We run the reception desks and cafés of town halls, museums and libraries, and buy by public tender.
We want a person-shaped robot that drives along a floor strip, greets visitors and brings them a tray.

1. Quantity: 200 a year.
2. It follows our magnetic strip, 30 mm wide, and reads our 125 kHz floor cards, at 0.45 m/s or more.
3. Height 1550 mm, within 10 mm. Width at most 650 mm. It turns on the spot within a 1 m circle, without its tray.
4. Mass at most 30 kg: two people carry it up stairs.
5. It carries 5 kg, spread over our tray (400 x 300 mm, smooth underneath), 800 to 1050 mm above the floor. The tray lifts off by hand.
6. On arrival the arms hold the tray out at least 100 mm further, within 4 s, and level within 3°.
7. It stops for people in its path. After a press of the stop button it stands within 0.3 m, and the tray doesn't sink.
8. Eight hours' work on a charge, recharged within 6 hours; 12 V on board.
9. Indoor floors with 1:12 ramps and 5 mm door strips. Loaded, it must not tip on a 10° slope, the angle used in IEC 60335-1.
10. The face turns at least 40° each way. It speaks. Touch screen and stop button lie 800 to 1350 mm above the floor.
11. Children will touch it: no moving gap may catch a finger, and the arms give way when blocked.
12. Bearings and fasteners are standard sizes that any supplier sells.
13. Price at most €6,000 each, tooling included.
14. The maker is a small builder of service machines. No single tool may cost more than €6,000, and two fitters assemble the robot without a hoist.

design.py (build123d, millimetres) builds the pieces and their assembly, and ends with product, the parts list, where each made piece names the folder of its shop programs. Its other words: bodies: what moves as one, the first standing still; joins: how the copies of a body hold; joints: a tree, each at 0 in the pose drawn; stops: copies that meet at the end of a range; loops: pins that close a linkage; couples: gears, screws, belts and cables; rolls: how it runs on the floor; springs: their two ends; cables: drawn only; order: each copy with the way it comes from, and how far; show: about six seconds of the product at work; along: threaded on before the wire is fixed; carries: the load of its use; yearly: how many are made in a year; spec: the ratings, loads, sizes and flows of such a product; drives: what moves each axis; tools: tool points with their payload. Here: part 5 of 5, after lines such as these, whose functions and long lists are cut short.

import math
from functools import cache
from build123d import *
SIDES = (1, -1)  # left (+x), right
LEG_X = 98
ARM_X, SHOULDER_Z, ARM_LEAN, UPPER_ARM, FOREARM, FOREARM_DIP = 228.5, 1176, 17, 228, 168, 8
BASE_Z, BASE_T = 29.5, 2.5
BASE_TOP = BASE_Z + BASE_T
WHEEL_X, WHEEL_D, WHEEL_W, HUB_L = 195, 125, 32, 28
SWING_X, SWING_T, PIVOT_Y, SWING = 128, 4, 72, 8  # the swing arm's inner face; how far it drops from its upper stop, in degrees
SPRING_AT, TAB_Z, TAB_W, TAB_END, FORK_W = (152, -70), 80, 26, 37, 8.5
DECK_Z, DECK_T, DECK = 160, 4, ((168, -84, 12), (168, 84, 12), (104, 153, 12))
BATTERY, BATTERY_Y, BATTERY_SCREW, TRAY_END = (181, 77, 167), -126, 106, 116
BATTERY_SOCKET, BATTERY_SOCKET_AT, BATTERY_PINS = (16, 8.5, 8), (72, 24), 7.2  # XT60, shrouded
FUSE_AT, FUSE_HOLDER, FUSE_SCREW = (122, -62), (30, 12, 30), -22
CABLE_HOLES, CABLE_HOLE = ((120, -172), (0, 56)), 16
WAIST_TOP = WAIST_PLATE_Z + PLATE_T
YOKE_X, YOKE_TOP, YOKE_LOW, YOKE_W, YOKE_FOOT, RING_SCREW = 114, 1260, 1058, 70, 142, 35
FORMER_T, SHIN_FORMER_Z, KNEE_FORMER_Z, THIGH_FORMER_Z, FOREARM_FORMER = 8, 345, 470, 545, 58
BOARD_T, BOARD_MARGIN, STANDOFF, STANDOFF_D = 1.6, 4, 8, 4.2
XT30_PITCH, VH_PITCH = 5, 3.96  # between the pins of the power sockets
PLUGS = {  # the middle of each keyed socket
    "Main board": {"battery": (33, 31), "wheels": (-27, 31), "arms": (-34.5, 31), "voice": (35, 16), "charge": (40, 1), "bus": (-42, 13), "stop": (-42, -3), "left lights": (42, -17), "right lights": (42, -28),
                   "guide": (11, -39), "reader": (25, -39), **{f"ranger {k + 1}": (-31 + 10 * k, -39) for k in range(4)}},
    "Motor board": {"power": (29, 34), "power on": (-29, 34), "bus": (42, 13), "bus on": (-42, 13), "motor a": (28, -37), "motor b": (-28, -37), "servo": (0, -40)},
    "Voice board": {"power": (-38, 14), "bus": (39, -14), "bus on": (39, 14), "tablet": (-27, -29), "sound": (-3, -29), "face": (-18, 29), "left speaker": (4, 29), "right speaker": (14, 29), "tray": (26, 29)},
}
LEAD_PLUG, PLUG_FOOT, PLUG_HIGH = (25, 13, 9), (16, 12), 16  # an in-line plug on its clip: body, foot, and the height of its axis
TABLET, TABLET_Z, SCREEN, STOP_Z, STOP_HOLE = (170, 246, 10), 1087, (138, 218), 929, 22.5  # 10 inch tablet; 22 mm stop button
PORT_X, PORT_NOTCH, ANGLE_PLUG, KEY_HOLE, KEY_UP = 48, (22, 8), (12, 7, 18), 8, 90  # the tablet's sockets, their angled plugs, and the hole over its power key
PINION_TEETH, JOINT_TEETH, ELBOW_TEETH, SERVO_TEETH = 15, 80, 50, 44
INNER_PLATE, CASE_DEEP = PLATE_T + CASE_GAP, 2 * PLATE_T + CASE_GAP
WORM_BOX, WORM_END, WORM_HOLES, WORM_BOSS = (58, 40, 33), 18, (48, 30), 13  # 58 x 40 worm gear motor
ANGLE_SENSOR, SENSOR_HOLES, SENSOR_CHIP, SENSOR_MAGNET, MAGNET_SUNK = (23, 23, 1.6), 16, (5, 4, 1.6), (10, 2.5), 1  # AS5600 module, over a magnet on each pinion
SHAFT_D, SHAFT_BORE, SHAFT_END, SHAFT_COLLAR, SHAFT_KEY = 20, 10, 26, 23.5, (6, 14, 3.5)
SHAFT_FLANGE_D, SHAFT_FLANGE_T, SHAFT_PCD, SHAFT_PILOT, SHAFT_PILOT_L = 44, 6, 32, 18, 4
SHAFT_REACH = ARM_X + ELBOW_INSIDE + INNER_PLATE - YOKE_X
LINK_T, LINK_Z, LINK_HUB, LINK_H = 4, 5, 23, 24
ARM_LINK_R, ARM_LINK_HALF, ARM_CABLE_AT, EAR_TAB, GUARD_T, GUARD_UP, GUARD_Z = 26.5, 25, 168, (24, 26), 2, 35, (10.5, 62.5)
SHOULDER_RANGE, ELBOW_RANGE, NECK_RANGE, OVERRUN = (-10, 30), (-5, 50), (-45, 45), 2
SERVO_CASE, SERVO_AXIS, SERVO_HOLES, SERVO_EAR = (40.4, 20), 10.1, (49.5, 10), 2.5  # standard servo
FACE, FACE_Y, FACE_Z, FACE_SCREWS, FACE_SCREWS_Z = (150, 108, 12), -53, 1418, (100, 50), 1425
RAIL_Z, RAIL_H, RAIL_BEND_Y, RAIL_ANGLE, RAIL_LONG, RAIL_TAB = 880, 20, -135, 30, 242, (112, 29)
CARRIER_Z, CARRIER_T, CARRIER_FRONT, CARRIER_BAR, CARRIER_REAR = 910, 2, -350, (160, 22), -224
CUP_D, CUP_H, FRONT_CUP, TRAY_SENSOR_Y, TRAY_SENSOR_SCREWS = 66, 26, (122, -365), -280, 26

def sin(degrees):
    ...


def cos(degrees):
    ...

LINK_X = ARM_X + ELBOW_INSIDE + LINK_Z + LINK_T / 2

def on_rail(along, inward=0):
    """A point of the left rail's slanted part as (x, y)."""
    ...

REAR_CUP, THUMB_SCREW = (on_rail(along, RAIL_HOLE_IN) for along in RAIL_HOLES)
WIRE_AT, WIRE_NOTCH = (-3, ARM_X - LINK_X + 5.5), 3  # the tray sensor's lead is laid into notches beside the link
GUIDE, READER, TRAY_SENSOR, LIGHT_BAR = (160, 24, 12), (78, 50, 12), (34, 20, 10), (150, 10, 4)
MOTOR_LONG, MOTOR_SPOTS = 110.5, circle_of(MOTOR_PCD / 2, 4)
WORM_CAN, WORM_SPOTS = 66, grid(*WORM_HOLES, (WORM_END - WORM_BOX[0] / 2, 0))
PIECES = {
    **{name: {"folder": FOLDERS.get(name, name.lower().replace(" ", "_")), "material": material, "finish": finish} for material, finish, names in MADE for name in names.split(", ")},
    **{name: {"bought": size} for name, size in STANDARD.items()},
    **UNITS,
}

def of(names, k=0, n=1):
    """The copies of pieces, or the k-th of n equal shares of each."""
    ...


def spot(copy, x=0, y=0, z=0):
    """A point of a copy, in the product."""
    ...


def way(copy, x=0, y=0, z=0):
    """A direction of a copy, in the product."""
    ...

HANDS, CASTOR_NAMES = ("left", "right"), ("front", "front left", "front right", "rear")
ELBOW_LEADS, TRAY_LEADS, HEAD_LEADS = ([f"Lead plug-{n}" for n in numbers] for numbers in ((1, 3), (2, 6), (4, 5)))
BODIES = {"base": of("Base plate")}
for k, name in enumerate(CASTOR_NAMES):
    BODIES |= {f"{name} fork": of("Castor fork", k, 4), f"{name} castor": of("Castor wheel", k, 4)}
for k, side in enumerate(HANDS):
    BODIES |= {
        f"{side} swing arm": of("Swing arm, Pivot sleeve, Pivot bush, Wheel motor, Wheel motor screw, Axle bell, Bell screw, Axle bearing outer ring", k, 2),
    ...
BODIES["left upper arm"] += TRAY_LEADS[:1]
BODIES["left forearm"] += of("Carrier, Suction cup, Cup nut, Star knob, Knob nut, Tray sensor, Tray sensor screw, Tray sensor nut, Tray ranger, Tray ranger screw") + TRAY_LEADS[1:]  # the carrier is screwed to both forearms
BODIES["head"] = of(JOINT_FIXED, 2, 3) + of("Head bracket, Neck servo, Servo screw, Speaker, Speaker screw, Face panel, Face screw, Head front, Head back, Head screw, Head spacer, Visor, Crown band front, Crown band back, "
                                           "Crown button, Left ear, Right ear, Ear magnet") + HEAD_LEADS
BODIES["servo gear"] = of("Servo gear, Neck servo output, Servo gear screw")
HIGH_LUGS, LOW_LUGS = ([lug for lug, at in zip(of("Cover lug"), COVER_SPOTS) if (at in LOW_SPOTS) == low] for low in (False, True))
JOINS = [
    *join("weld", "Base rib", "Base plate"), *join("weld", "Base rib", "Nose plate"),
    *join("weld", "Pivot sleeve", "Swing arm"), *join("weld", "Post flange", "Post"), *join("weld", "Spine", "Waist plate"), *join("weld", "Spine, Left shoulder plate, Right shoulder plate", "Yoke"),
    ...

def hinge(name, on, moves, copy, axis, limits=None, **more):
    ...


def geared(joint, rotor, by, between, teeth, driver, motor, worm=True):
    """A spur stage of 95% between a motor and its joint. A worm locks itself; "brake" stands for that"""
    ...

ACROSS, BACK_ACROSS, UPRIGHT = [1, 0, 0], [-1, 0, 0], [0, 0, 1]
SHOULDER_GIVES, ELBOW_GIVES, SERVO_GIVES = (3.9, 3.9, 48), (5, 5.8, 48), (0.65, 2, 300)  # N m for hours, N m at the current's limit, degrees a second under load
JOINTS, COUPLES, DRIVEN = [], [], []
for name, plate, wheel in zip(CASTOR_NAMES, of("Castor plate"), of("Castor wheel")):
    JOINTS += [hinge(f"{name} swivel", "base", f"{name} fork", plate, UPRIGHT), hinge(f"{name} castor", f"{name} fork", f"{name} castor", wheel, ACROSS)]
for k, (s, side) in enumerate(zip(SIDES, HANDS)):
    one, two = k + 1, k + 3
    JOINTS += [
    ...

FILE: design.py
JOINTS += [hinge("neck", "base", "head", "Joint hub-3", UPRIGHT, NECK_RANGE), hinge("servo gear", "head", "servo gear", "Servo gear-1", UPRIGHT)]
geared("neck", "servo gear", of("Neck servo, Neck servo output"), ["Servo gear-1", "Joint gear-3"], JOINT_TEETH, SERVO_TEETH, SERVO_GIVES, False)


# ---------------------------------------------------------------- order of assembly

UP, DOWN, AHEAD, BEHIND = (0, 0, 1), (0, 0, -1), (0, -1, 0), (0, 1, 0)


def fit(copies, toward=UP, travel=40):
    """Steps for copies that each come from their own direction toward; those that come the same way go in together."""
    ways = {}
    for copy in of(copies) if isinstance(copies, str) else copies:
        ways.setdefault(tuple(way(copy, *toward)), []).append(copy)
    return [{"put": same, "from": list(along), "travel": travel} for along, same in ways.items()]


def by_way_of(copy, *moves):
    """Straight moves from a place outward, in a copy's own directions."""
    return {"path": [way(copy, *move) for move in moves]}


def first(copies):
    return [{"put": of(copies) if isinstance(copies, str) else copies}]


def group(name, steps, toward, travel, of_copy=None):
    """What is built aside, and then put on from a direction of the product, or of a copy."""
    return [{"group": name, "steps": steps}, {"put": [f"@{name}"], "from": way(of_copy, *toward) if of_copy else list(toward), "travel": travel}]


def bearings(joint, k, n, spacer, low_travel=20):
    """A pair of bearings, pressed in from both ends by their outer rings, with the spacer between them."""
    low, high = zip(of(f"{joint} bearing outer ring", k, n), of(f"{joint} bearing inner ring", k, n))
    return fit(list(low), DOWN, low_travel) + fit(spacer, UP, 70) + fit(list(high), UP, 20)


def castor_steps(k):
    return [{"put": of("Castor plate, Castor fork, Castor wheel", k, 4), "from": list(DOWN), "travel": 70}] + fit(of("Castor screw", k, 4), UP, 70) + fit(of("Castor nut", k, 4))


def drive_steps(k):
    """The drive goes in from the side, through the rib's arch, and its wheel last: both come out again with the deck in place."""
    def my(names):
        return of(names, k, 2)

    bell = first(my("Axle bell")) + bearings("Axle", k, 2, my("Axle spacer"), 40) + fit(my("Axle"), DOWN, 90)
    steps = (first(my("Swing arm")) + fit(my("Pivot sleeve")) + fit(my("Pivot bush")) + fit(my("Wheel motor, Wheel motor shaft"), DOWN) + fit(my("Wheel motor screw"))
             + group(f"{HANDS[k]} bell", bell, UP, 50, *my("Axle bell")) + fit(my("Bell screw"), UP, 90) + fit(my("Set screw")) + fit(my("Wheel shim")) + fit(my("Wheel key"), (1, 0, 0)))
    return (group(f"{HANDS[k]} drive", steps, UP, 140, *my("Swing arm")) + fit(my("Pivot support"), BEHIND) + fit(my("Support screw")) + fit(my("Pivot pin"), DOWN, 60) + fit(my("Pivot clip"), (1, 0, 0))
            + fit(my("Spring post"), AHEAD) + fit(my("Wheel spring"), UP, 100)
            + [{"put": my("Wheel"), **by_way_of(*my("Wheel"), (0, 0, (HUB_L + WHEEL_W) / 2), (110, 0, 0))}] + fit(my("Wheel washer")) + fit(my("Wheel screw")))


def ranger_steps(k):
    return group(f"ranger {k + 1}", first(of("Ranger bracket", k, 4)) + fit(of("Ranger", k, 4)) + fit(of("Ranger screw", k, 4)), UP, 60) + fit(of("Bracket screw", k, 4), UP, 70)


def post_steps(k):
    low, high = of("Post flange", k, 2)
    return group(f"{HANDS[k]} post", first([low]) + fit(of("Post", k, 2)) + fit([high]), UP, 40)


def leg_steps(k):
    side = HANDS[k].title()
    thighs = [step for half, toward in (("front", AHEAD), ("back", BEHIND))
              for step in group(f"{HANDS[k]} thigh {half}", first(f"{side} thigh {half}") + fit(of(f"{half.title()} thigh lid", k, 2), DOWN if k else UP), toward, 130)]
    front, back = first(f"{side} shin front") + fit(of("Shin former, Knee former", k, 2), BEHIND, 130), first(f"{side} shin back") + fit(of("Shin rib", k, 2), (-1, 0, 0), 100)
    return (fit(of("Thigh former", k, 2), AHEAD, 130) + thighs + group(f"{HANDS[k]} shin front", front, AHEAD, 130) + group(f"{HANDS[k]} shin back", back, BEHIND, 130)
            + fit(of("Shin screw", k, 2)))


def hub_steps(k):
    return group(f"hub {k + 1}", first(of("Joint hub", k, 3)) + bearings("Joint", k, 3, of("Joint spacer", k, 3)), DOWN, 40, *of("Joint hub", k, 3)) + fit(of("Hub screw", k, 3), UP, 70)


def gear_steps(k):
    gear = first(of("Joint gear", k, 3)) + fit(of("Joint stop pin", k, 3), DOWN)
    key = of("Joint key", k, 3)
    return [{"put": key, **by_way_of(*key, (8, 0, 0), (0, 0, 40), (0, 90, 0) if k < 2 else (0, 0, 90))}] + group(f"gear {k + 1}", gear, UP, 30, *of("Joint gear", k, 3)) + fit(of("Joint circlip", k, 3), UP, 20)


def motor_steps(k, plate):
    """The inner plate with its motor, and the pinion on the motor's shaft."""
    pinion = first(of("Pinion", k, 4)) + fit(of("Pinion magnet", k, 4), DOWN, 10)
    return (first([plate]) + [{"put": of("Worm motor, Worm motor shaft", k, 4), "from": way(plate, *UP), "travel": 40}] + fit(of("Worm motor screw", k, 4))
            + group(f"pinion {k + 1}", pinion, DOWN, 30, plate))


def sensor_steps(k):
    bush = first(of("Bush flange", k, 4)) + fit(of("Pinion bush", k, 4), DOWN, 20)
    return group(f"bush {k + 1}", bush, DOWN, 20, *of("Bush flange", k, 4)) + fit(of("Angle sensor", k, 4), DOWN, 20) + fit(of("Bush screw", k, 4), UP, 20)


def shoulder_steps(k):
    """The worm drive is built on the bench, put in from behind, and screwed on from outside."""
    plate, name = f"Motor plate-{k + 1}", f"worm drive {k + 1}"
    drive = [{"group": name, "steps": motor_steps(k, plate) + fit(of("Case spacer", k, 4), UP, 20)}, {"put": [f"@{name}"], "path": [way(plate, 0, 0, 8), way(plate, 5, 0, 0), [0, 110, 0]]}]
    return hub_steps(k) + sensor_steps(k) + fit(of("Joint shaft", k, 3), DOWN, 100) + gear_steps(k) + drive + fit(of("Case screw", k, 4))


def disc_steps(k):
    return group(f"elbow disc {k + 1}", first(of("Elbow disc", k, 4)) + fit(of("Disc insert", k, 4), DOWN, 20), UP, 20, *of("Elbow disc", k, 4))


def ear_steps(k):
    ear = f"{HANDS[k].title()} ear-1"
    return group(f"{HANDS[k]} ear", first([ear]) + fit(of("Ear magnet", k, 2), DOWN, 20), UP, 30, ear)


def ring_steps(half):
    return [step for s, side in zip(SIDES, HANDS) for step in fit(f"{side.title()} shoulder ring {half}", (s, 0, 0), 40)]


def arm_steps(k):
    def my(names):
        return of(names, k, 2)

    side, out = HANDS[k], (SIDES[k], 0, 0)
    link, hood = of(f"{side.title()} forearm link, {side.title()} elbow hood")
    forearm = first(my("Elbow gear")) + bearings("Elbow", k, 2, my("Elbow ring")[:1]) + fit(my("Elbow stop pin"), DOWN) + fit([link], (-SIDES[k], 0, 0)) + fit(my("Link screw"))
    plugs = [ELBOW_LEADS[k], *TRAY_LEADS[k:1]]
    arm = (first(my("Elbow plate")) + fit(my("Elbow pin"), UP, 20) + fit(of("Case spacer", 2 + k, 4)) + group(f"{side} forearm", forearm, out, 70) + fit(my("Elbow ring")[1:], UP, 50)
           + group(f"worm drive {k + 3}", motor_steps(2 + k, *my("Arm link")), out, 80) + fit(of("Case screw", 2 + k, 4), UP, 70) + sensor_steps(2 + k) + fit(my("Arm bush")) + fit(plugs)
           + fit(my("Elbow guard"), (-1, 0, 0), 80) + [{"put": [hood], **by_way_of(hood, (0, 7 * SIDES[k], 0), (70, 0, 0), (0, 60 * SIDES[k], 0))}]
           + fit(my("Forearm former, Wrist plate"), (1, 0, 0), 70) + fit(my("Forearm shell a"), AHEAD, 200) + fit(my("Forearm shell b"), BEHIND, 200) + fit(f"{side.title()} hand", UP, 30)
           + fit(my("Disc stud")) + fit(my("Upper arm shell"), AHEAD, 60) + [step for n in (2 * k, 2 * k + 1) for step in disc_steps(n)])
    return (group(f"{side} arm", arm, out, 60) + fit(of("Shaft screw", k, 3)) + fit(my("Shoulder drum a"), AHEAD, 60) + fit(my("Shoulder drum b"), BEHIND, 60) + fit(my("Shoulder cap a"), AHEAD, 80)
            + fit(my("Cap standoff"), UP, 60) + fit(my("Shoulder cap b"), BEHIND, 80) + fit(my("Cap screw"), UP, 60) + fit(my("Drum screw")) + fit(my("Shoulder disc")))


BASE_STEPS = (first("Base plate") + fit("Base rib", BEHIND) + [{"put": of("Nose plate"), "path": [[0, 0, -4], [0, -90, 0]]}] + fit("Base bush") + [step for k in range(3) for step in castor_steps(k)]
              + group("rear castor", first("Castor bridge") + castor_steps(3), UP, 90) + fit("Bridge screw") + fit("Bridge nut") + fit("Battery tray", DOWN) + fit("Hatch screw") + fit("Battery pad"))
SKIRT_STEPS = (first("Skirt") + fit("Flank scoop", DOWN, 20) + fit("Skirt lug", (-1, 0, 0), 20) + fit(LOW_LUGS, DOWN, 20) + fit("Power switch, Power switch rocker") + fit("Charge socket", DOWN) + fit("Charge socket nut"))
DECK_STEPS = first("Deck") + fit("Deck standoff", DOWN) + post_steps(0) + post_steps(1) + fit("Foot screw") + fit(of("Post bush")[::2]) + fit(of("Main board") + of("Motor board", 0, 3)) + fit("Deck board screw")
DECK_STEPS += fit("Fuse holder") + fit("Holder screw")
FRAME_STEPS = (first("Waist plate") + fit("Spine") + fit("Yoke") + fit("Left shoulder plate", (1, 0, 0)) + fit("Right shoulder plate", (-1, 0, 0)) + fit("Waist former", AHEAD, 220) + fit("Pelvis former", DOWN) + fit("Waist screw") + fit("Waist nut")
               + fit("Chest former", AHEAD, 220) + fit("Former screw"))
SHELF_STEPS = first("Board shelf") + fit("Shelf standoff", DOWN)
HEAD_STEPS = (first("Head bracket") + hub_steps(2) + fit("Neck servo, Neck servo output", DOWN) + fit("Servo screw") + fit("Speaker", DOWN) + fit("Speaker screw") + fit("Face panel") + fit("Face screw") + fit("Head spacer")
              + fit(HEAD_LEADS, UP, 20))
BACK_STEPS = (first("Tablet case") + fit("Tablet bar", UP, 60) + group("tablet", first("Tablet") + fit("Data plug, Sound plug"), AHEAD, 60)
              + fit("Tablet clamp", UP, 60) + fit("Clamp screw", UP, 60) + fit("Stop button, Stop button head") + fit("Stop button nut", DOWN, 50)
              + fit("Stop button contacts", DOWN, 50) + fit("Back", AHEAD, 140) + ring_steps("back"))
CARRIER_STEPS = first("Carrier") + fit("Tray sensor", DOWN) + fit("Tray sensor screw") + fit("Tray sensor nut") + fit("Tray ranger") + fit("Tray ranger screw") + fit(TRAY_LEADS[1:]) + fit(of("Suction cup", 1, 2)) + fit(of("Cup nut", 1, 2))
ORDER = (
    BASE_STEPS + drive_steps(0) + drive_steps(1) + fit("Pillar") + fit("Pillar screw") + fit("Guide sensor, Card reader", DOWN) + fit("Sensor screw") + fit("Light bar")
    + [step for k in range(4) for step in ranger_steps(k)] + group("deck", DECK_STEPS, UP, 60) + fit("Deck screw")
    + fit("Battery", UP, 190) + fit("Battery strap", UP, 130) + fit("Strap screw")
    + group("skirt", SKIRT_STEPS, UP, 900) + fit("Skirt screw") + group("dome", first("Dome") + fit(HIGH_LUGS, DOWN, 20), UP, 820)
    + leg_steps(0) + leg_steps(1)
    + group("trunk frame", FRAME_STEPS, UP, 40) + fit("Hip screw") + fit(of("Post bush")[1::2], UP, 20) + fit("Pelvis front", AHEAD, 130) + fit("Pelvis back", BEHIND, 130) + fit("Belt plate", AHEAD)
    + fit(of("Joint shaft", 2, 3)) + fit(of("Shaft screw", 2, 3)) + shoulder_steps(0) + shoulder_steps(1)
    + group("shelf", SHELF_STEPS, BEHIND, 120) + fit("Shelf screw") + fit(of("Motor board")[1:] + of("Voice board"), UP, 110) + fit("Shelf board screw")
    + fit("Neck ring", UP, 150) + fit("Ring screw") + fit("Neck sleeve", UP, 150) + group("chest", first("Chest") + fit("Chest panel", BEHIND, 130) + ring_steps("front"), AHEAD, 140)
    + group("head frame", HEAD_STEPS, UP, 100) + gear_steps(2) + fit("Servo gear") + fit("Servo gear screw")
    + group("face", first("Head front") + fit("Visor", BEHIND, 100) + fit("Crown band front", AHEAD, 110) + fit("Crown button"), AHEAD, 110)
    + group("nape", first("Head back") + fit("Crown band back", BEHIND, 120), BEHIND, 120) + fit("Head screw") + ear_steps(0) + ear_steps(1)
    + arm_steps(0) + arm_steps(1) + group("carrier", CARRIER_STEPS, UP, 60) + fit(of("Suction cup", 0, 2)) + fit(of("Cup nut", 0, 2)) + fit("Star knob") + fit("Knob nut")
    + group("back", BACK_STEPS, BEHIND, 140) + fit("Back screw")
    + fit("Left side cover", (cos(15), 0, sin(15)), 150) + fit("Right side cover", (-cos(15), 0, sin(15)), 150) + fit("Cover screw") + fit("Screw cap")
)


# ---------------------------------------------------------------- cables
# Battery rail: 12.8 V 20 Ah pack, which has its own protection and 20 A fuse, through its XT60 plug, the rocker switch and the main board's 15 A fuse.
# Charging: 14.6 V 5 A from the socket, through a 10 A diode on the main board and a 7.5 A fuse at the pack. The socket's pins are dead, and a charger on them holds the motor relay off.
# Motor rail: 12.8 V, 15 A, behind the main board's 16 A relay, which closes once 10 ohms have filled the rail. The wheels stand while the arms move.
#   Motor board 1 drives the wheels, 2 the left arm, 3 the right arm: a DRV8874 for each motor, which reports its current. A resistor in the motor's plug sets the limit:
#   wheel 4.4 A (2k4), elbow 1.8 A (15k), shoulder 1.3 A (none). Each board has a 5 V 2 A converter for controller, encoders and angle sensors; that of board 3 also feeds the neck servo.
#   Weight brings the carrier home, so the shoulders are turned down to 0.4 A on that way; a current above the learnt one sends the arms out again.
#   An angle sensor on each pinion gives the joint's angle as soon as its board has power.
# Stop button: its first contact carries the motor relay's coil. Its second holds a relay on each motor board, which, dropped, takes the motors off their bridges and shorts them
#   through 3.3 ohms, so that the base stands in 0.15 m; the worms hold the arms. The main board reads both contacts and the rail, and starts again only on a reset at the tablet.
# Auxiliary rail: 12.8 V, behind the main board's 3 A fuse, for all that follows.
# Main board: 12.8 V 0.3 A to guide sensor, card reader and lights; 5 V 0.5 A to its controller and the four rangers.
# Voice board: 12.8 V 1.5 A, to two converters of 5 V 2 A, for the tablet, and for face, amplifier, speakers, tray sensor and the three rangers beside it, which share the tray's lead of six wires. The tablet talks to it by USB, and plays through its jack.
# An RS-485 line runs from board to board, with the second stop contact beside it. Power goes up the left post, the line and the stop loop up the right one.
# The leads in the joint shafts are threaded on the bench, before their contacts are clicked into the housings. They stay there: arms, head and carrier come off at in-line plugs.
# The cables are tied to the pillars, ribs, spines, arm links and rail beside each plug; the ties are left out

CARRIED_BY = {copy: body for body, names in BODIES.items() for copy in names}


def end_on(copy, at, out):
    """Where a cable ends on a copy, and the way it leaves."""
    return CARRIED_BY.get(copy, "base"), Vector(spot(copy, *at)), Vector(way(copy, *out))


def plug(board, name, pin=0):
    """A socket of a board; a single wire goes to the pin that lies so far from its middle."""
    x, y = PLUGS[board.rsplit("-", 1)[0]][name]
    return end_on(board, (x, y + pin, BOARD_T + 4), UP)


def on_copy(copy, *points):
    """Points of a cable's way in a copy's own coordinates; a point may go on with the way that the cable runs there."""
    return [(CARRIED_BY.get(copy, "base"), Vector(spot(copy, *p[:3])), Vector(way(copy, *p[3:])) if p[3:] else None) for p in points]


def at(*points, body="base", s=1):
    """Points of a cable's way in the product; s = -1 mirrors them to the right side."""
    return [(body, Vector(s * p[0], *p[1:3]), Vector(s * p[3], *p[4:]) if p[3:] else None) for p in points]


def cable(d, start, between, end, finish="black rubber"):
    stops, through = [start, *between, (*end[:2], -end[2])], []
    for k, (body, point, along) in enumerate(stops):
        along = along or (point - stops[k - 1][1]).normalized() + (stops[k + 1][1] - point).normalized()
        through.append([body, [round(v, 1) for v in point], [round(v, 3) + 0 for v in along.normalized()]])
    return {"d": d, "finish": finish, "through": through}


def over(start, end, high):
    """The top of an arch between two plugs that face the same way."""
    return [(start[0], (start[1] + end[1]) / 2 + start[2] * high, None)]


def jumper(d, start, end, high):
    return cable(d, start, over(start, end, high), end)


def from_window(d, start, between, end, x):
    """A cable that comes up through the deck's window, x from the middle, and arches into a plug."""
    rise = at((x, 22, DECK_Z, *UP), (x, 22, end[1].Z + 4, *UP))
    return cable(d, start, between + rise + over((*rise[1][:2], Vector(UP)), end, 28), end)


def up_post(d, start, s, y, between, end):
    """A cable from a plug on the deck, down its window and up a post, y from the post's middle."""
    down = at((26, y, start[1].Z + 8, *DOWN), (26, y, DECK_Z - 20, *DOWN), (62, y, DECK_Z - 52), (LEG_X, y, DECK_Z - 14, *UP), (LEG_X, y, WAIST_TOP + 14, *UP), s=s)
    return cable(d, start, over(start, down[0], 40) + down + between, end)


def through_shaft(copy, x, y, inward=False, past=3):
    """Along the bore of a joint shaft, from its gear to past its flange's pilot."""
    ends = [(x, y, SHAFT_REACH + SHAFT_END + 3), (x, y, -SHAFT_PILOT_L - past)]
    return on_copy(copy, *((*p, *(UP if inward else DOWN)) for p in (ends[::-1] if inward else ends)))


def in_line(number, end):
    """An end of an in-line plug: 1 toward the board, -1 toward what it feeds."""
    return end_on(f"Lead plug-{number}", (end * LEAD_PLUG[0] / 2, 0, PLUG_HIGH), (end, 0, 0))


def up_neck(d, start, x, y, s):
    """A cable from a board through the neck's shaft, to the head's left or right plug."""
    lead = at((start[1].X, 62, start[1].Z + 34, *UP), (start[1].X / 3, 56, 1130), (y, -x, YOKE_TOP - 40, *UP))
    return cable(d, start, lead + through_shaft("Joint shaft-3", x, y, True) + at((16, -16, 1414), body="head", s=s), in_line(4 if s > 0 else 5, 1))


def past_battery(z, s=1):
    """Over a rib, between the battery and the pillar."""
    return at((106, -94, z - 3), (86, -74, z), (52, -58, z), (20, -6, z + 4), s=s)


MAIN, VOICE = "Main board-1", "Voice board-1"
WHEEL_BOARD, *ARM_BOARDS = of("Motor board")
MINUS, PLUS = (end_on("Battery-1", (BATTERY_SOCKET_AT[0] + s * BATTERY_PINS / 2, BATTERY_SOCKET_AT[1], BATTERY[2] + BATTERY_SOCKET[2]), UP) for s in (-1, 1))
SWITCH_TAGS = [end_on("Power switch-1", (0, s * 3.5, -21), DOWN) for s in SIDES]
SOCKET_PINS = [end_on("Charge socket-1", (s * 3.8, 0, -11), DOWN) for s in SIDES]
FUSE_ENDS = [end_on("Fuse holder-1", (s * FUSE_HOLDER[0] / 2, 0, 12), (s, 0, 0)) for s in SIDES]
TABLET_LEADS = [end_on(f"{name} plug-1", (0, ANGLE_PLUG[2] - TABLET[2] / 2 + 1, ANGLE_PLUG[1] / 2), BEHIND) for name in ("Data", "Sound")]

CABLES = [
    cable(3.2, PLUS, at((68, -80, 235), (2, 30, 236), (-4, 150, 206), (-26, 216, 116), (-28.5, 226, 78, *DOWN)), SWITCH_TAGS[0], "red rubber"),
    cable(3.2, SWITCH_TAGS[1], at((-35, 225, 78, *UP), (-30, 216, 118), (10, 180, 178), (62, 148, 208)), plug(MAIN, "battery", XT30_PITCH / 2), "red rubber"),
    cable(3.2, MINUS, at((62, -82, 230), (56, 30, 232), (72, 112, 214)), plug(MAIN, "battery", -XT30_PITCH / 2)),
    cable(2.4, SOCKET_PINS[0], at((36, 228, 94), (84, 172, 170), (106, 130, 198)), plug(MAIN, "charge", VH_PITCH), "red rubber"),
    cable(2.4, SOCKET_PINS[1], at((39, 229, 84), (88, 172, 167), (109, 130, 196)), plug(MAIN, "charge")),
    cable(2.4, plug(MAIN, "charge", -VH_PITCH), at((110, 90, 202), (142, 40, 184), (154, -42, 177)), FUSE_ENDS[0], "red rubber"),
    cable(2.4, FUSE_ENDS[1], at((92, -66, 192), (86, -76, 220), (81, -90, 231)), PLUS, "red rubber"),
    jumper(5, plug(MAIN, "wheels"), plug(WHEEL_BOARD, "power"), 22),
    cable(3, plug(MAIN, "bus"), at((10, 117, 191, *UP), (0, 117, 201), (-10, 117, 191, *DOWN)), plug(WHEEL_BOARD, "bus")),
    from_window(3.5, end_on("Guide sensor-1", (GUIDE[0] / 2, 0, 3), (1, 0, 0)), at((106, -177, 16), (*CABLE_HOLES[0], BASE_Z, *UP), (118, -156, 84)) + past_battery(136), plug(MAIN, "guide"), 32),
    from_window(3.5, end_on("Card reader-1", (0, -READER[1] / 2, 3), AHEAD), at((0, 54, 37, *UP), (20, 40, 110)), plug(MAIN, "reader"), 38),
    up_post(6, plug(MAIN, "arms"), 1, -3, at((88, 36, 944), (58, 70, 1000), (32, 66, 1038)), plug(ARM_BOARDS[0], "power")),
    up_post(4, plug(MAIN, "voice"), 1, 4, at((86, 28, 934), (62, 56, 952)), plug(VOICE, "power")),
    up_post(3, plug(WHEEL_BOARD, "bus on"), -1, -3, at((-86, 26, 926), (-60, 54, 928)), plug(VOICE, "bus")),
    up_post(4, plug(MAIN, "stop"), -1, 4, at((-88, 34, 930), (-44, 62, 930)), end_on("Stop button contacts-1", (0, -19, -42), (0, -1, 0))),
    jumper(6, plug(ARM_BOARDS[0], "power on"), plug(ARM_BOARDS[1], "power"), 44),
    jumper(3, plug(VOICE, "bus on"), plug(ARM_BOARDS[1], "bus"), 30),
    cable(3, plug(ARM_BOARDS[1], "bus on"), at((-10, 49, 1039, *BEHIND), (0, 59, 1039), (10, 49, 1039, *AHEAD)), plug(ARM_BOARDS[0], "bus")),
    cable(4, plug(VOICE, "tablet"), at((38, 68, 934)), TABLET_LEADS[0]),
    cable(3, plug(VOICE, "sound"), at((-8, 58, 922), (-36, 74, 950)), TABLET_LEADS[1]),
    up_neck(3.5, plug(VOICE, "face"), 2.2, 0, -1),
    cable(3.5, in_line(5, -1), at((-22, -24, 1474), (-6, -16, 1452), (0, -30, FACE_Z + 2), body="head"), end_on("Face panel-1", (0, 0, 0), DOWN)),
    up_neck(2.5, plug(ARM_BOARDS[1], "servo"), -2.8, 0, 1),
    cable(2.5, in_line(4, -1), at((40, -20, 1472), (46, 8, 1440), (64, 46, 1384), (56, 60, 1350), body="head"), end_on("Neck servo-1", (SERVO_AXIS, 0, -22), (1, 0, 0))),
]
for k, (s, side) in enumerate(zip(SIDES, HANDS)):
    board, bar, shaft, plate, arm_plug = ARM_BOARDS[k], k + 1, f"Joint shaft-{k + 1}", f"Elbow plate-{k + 1}", 2 * k + 1
    shoulder, elbow = (end_on(f"Worm motor-{n}", (WORM_END - WORM_BOX[0] - WORM_CAN, 0, -WORM_BOX[2] / 2), (-1, 0, 0)) for n in (k + 1, k + 3))
    to_shoulder = at((38, 68, 1110), (50, 44, SHOULDER_Z - 10), (58, 12, SHOULDER_Z), s=s)
    sensor_edge, sensor_mid = ANGLE_SENSOR[0] / 2, -ANGLE_SENSOR[2] / 2
    CABLES += [
        cable(4.5, end_on(f"Wheel motor-{k + 1}", (16, 0, 7 - MOTOR_LONG), (1, 0, 0)), at((20 * s - 20, 22, DECK_Z, *UP), (20 * s - 20, 22, 182, *UP), (24 * s - 35, 45, 208)), plug(WHEEL_BOARD, f"motor {'ab'[k]}")),
        cable(4.5, shoulder, at((74, 0, 976, *DOWN), (76, 30, 946, *BEHIND), (78, 56, 969, *UP), s=s), plug(board, f"motor {'ba'[k]}")),
        cable(2, end_on(f"Angle sensor-{k + 1}", (0, -s * sensor_edge, sensor_mid), (0, -s, 0)), at((119, 34, 1126), (104, 56, 1084), (84, 58, 1010), s=s), plug(board, f"motor {'ba'[k]}")),
        cable(4.5, plug(board, f"motor {'ab'[k]}"), at((26, 66, 1016, *UP), s=s) + to_shoulder + through_shaft(shaft, 0, -1.8 * s, past=-2), in_line(arm_plug, 1)),
        cable(4.5, in_line(arm_plug, -1), [], elbow),
        cable(2, end_on(f"Angle sensor-{k + 3}", (sensor_edge, 0, sensor_mid), (1, 0, 0)), on_copy(plate, (90, -3 * s, -3), (146, -3 * s, 6), (ARM_CABLE_AT - 3, -3 * s, INNER_PLATE + 2, *UP)), in_line(arm_plug, -1)),
        up_neck(2.2, plug(VOICE, f"{side} speaker"), -0.6, 3 * s, s),
        cable(2.2, in_line(4 + k, -1), at((46, -36, 1470), (57, -38, 1448), (66, -34, 1414), (80, -21, 1404), body="head", s=s), end_on(f"Speaker-{k + 1}", (0, -20.5, -11), (0, -1, 0))),
        from_window(2.5, end_on(f"Ranger-{k + 1}", (0, -s * 6.5, 5), (0, -s, 0)), at((88, -303, 69), (107, -280, 80), (108, -200, 92), s=s) + past_battery(120, s), plug(MAIN, f"ranger {k + 1}"), 10 - 4 * k),
        from_window(2.5, end_on(f"Ranger-{k + 3}", (0, s * 6.5, 5), (0, s, 0)), at((154, -208, 76), (126, -156, 104), s=s) + past_battery(128, s), plug(MAIN, f"ranger {k + 3}"), 18 - 4 * k),
        from_window(2.5, end_on(f"Light bar-{bar + 2}", (-s * LIGHT_BAR[0] / 2, 0, 2), (-s, 0, 0)),
                    at((98, 223, 27), (89, 206, 27), (86, 140, 27), (48, 70, 26), (16, 58, 20), (4, 58, BASE_TOP, *UP), s=s) + at((28, 44, 110)), plug(MAIN, f"{side} lights"), 46 - 4 * k),
        cable(2.5, end_on(f"Light bar-{bar}", (-s * LIGHT_BAR[0] / 2, 0, 2), (-s, 0, 0)), at((232, -68, 27), (248, -50, 27), (248, 56, 27), s=s), end_on(f"Light bar-{bar + 2}", (s * LIGHT_BAR[0] / 2, 0, 2), (s, 0, 0))),
    ]
IN_HOOD = ARM_X - LINK_X + LINK_T / 2 + 1.7  # the tray sensor's lead shares the link's slot
CABLES += [
    cable(2, plug(VOICE, "tray"), at((-14, 60, 1000), (24, 74, 1110), (46, 46, SHOULDER_Z - 4), (56, 12, SHOULDER_Z + 3)) + through_shaft("Joint shaft-1", 0, 2.4), in_line(2, 1)),
    cable(2, in_line(2, -1), on_copy("Elbow plate-1", (ARM_CABLE_AT, 3, CASE_DEEP + 3, *DOWN), (ARM_CABLE_AT - 2, 3, INNER_PLATE - 5), (150, 8, 7), (110, 15, 0), (76, 18.3, -2.5, -1, 0, 0), (24, 17, -2.5, -1, -0.3, 0))
          + on_copy("Forearm former-1", (WIRE_AT[0], 31.2, -35.5, 0, -0.3, 1), (WIRE_AT[0], 26.7, -28.3, 0, -0.6, 1), (WIRE_AT[0], IN_HOOD, -21, *UP), (WIRE_AT[0], IN_HOOD, -9, *UP), (*WIRE_AT, 0, *UP), (*WIRE_AT, FOREARM - FOREARM_FORMER + 4, *UP))
          + at((LINK_X - 5, RAIL_BEND_Y + 4, RAIL_Z + 10), (*on_rail(24, 3.5), RAIL_Z + 4), (*on_rail(50, 4.5), RAIL_Z + 4), (*on_rail(74, 10), RAIL_Z + 5), (136, -212, 888), (100, -229, 893), body="left forearm"), in_line(6, 1)),
    cable(2, in_line(6, -1), at((36, -246, 897), (32, -270, 902), body="left forearm"), end_on("Tray sensor-1", (TRAY_SENSOR[0] / 2, 0, 4), (1, 0, 0))),
    cable(2, in_line(6, -1), at((38, -250, 888), (45, -320, 886), (45, -348, 884), body="left forearm"), end_on("Tray ranger-1", (0, -6.5, 5), (0, -1, 0))),
    cable(2, in_line(6, -1), at((32, -254, 885), (-20, -318, 884), (-45, -348, 884), body="left forearm"), end_on("Tray ranger-2", (0, -6.5, 5), (0, -1, 0))),
    cable(2, in_line(6, -1), at((33, -250, 892), (24, -298, 896), body="left forearm"), end_on("Tray ranger-3", (0, -6.5, 5), (0, -1, 0))),
]


def serve(angle):
    """Both arms reach out, in step by their angle sensors, and keep the carrier level."""
    return {f"{side} {joint}": angle for side in HANDS for joint in ("shoulder", "elbow")}


product = {
    "name": "Humanoid waiter robot",
    "yearly": 200,
    "pieces": PIECES,
    "bodies": BODIES,
    "joins": JOINS,
    "joints": JOINTS,
    "stops": [{"joint": f"{side} swing", "at": end, "between": of("Swing arm, Spring post", k, 2)} for k, side in enumerate(HANDS) for end in (-SWING, 0)],
    "loops": [{"between": ["right forearm", "left forearm"], "at": [-x, y, CARRIER_Z], "axis": UPRIGHT} for x, y in (REAR_CUP, THUMB_SCREW)],  # the carrier's two screws on the right
    "couples": COUPLES,
    "springs": [{"copy": spring, "from": [f"{side} swing arm", spot(spring)], "to": ["base", spot(spring, z=DECK_Z - TAB_Z)]} for side, spring in zip(HANDS, of("Wheel spring"))],
    "rolls": {"along": [0, -1, 0], "wheels": [[f"{side} wheel", wheel] for side, wheel in zip(HANDS, of("Wheel"))] + [[f"{name} castor", wheel] for name, wheel in zip(CASTOR_NAMES, of("Castor wheel"))]},
    "drives": DRIVEN,
    "tools": [{"on": f"{side.title()} forearm link-1", "at": [s * FRONT_CUP[0], round((FRONT_CUP[1] + REAR_CUP[1]) / 2), CARRIER_Z + CUP_H], "payload_kg": 2.5} for s, side in zip(SIDES, HANDS)],
    "carries": [{"on": of("Suction cup"), "newtons": 50}],
    "cables": CABLES,
    "order": ORDER,
    "show": [{"move": {"roll": 400, "neck": -30}, "seconds": 1.3}, {"move": {"neck": 30, **serve(28)}, "seconds": 3.2, "steady": True}, {"light": True, "seconds": 0.3},
             {"move": {"neck": 0, **serve(0)}, "seconds": 3.2, "steady": True}],
    "spec": {"size": [None, None, 1550], "grams": 30000, "volts": 12, "watts": 28.5, "run_hours": 8},
}
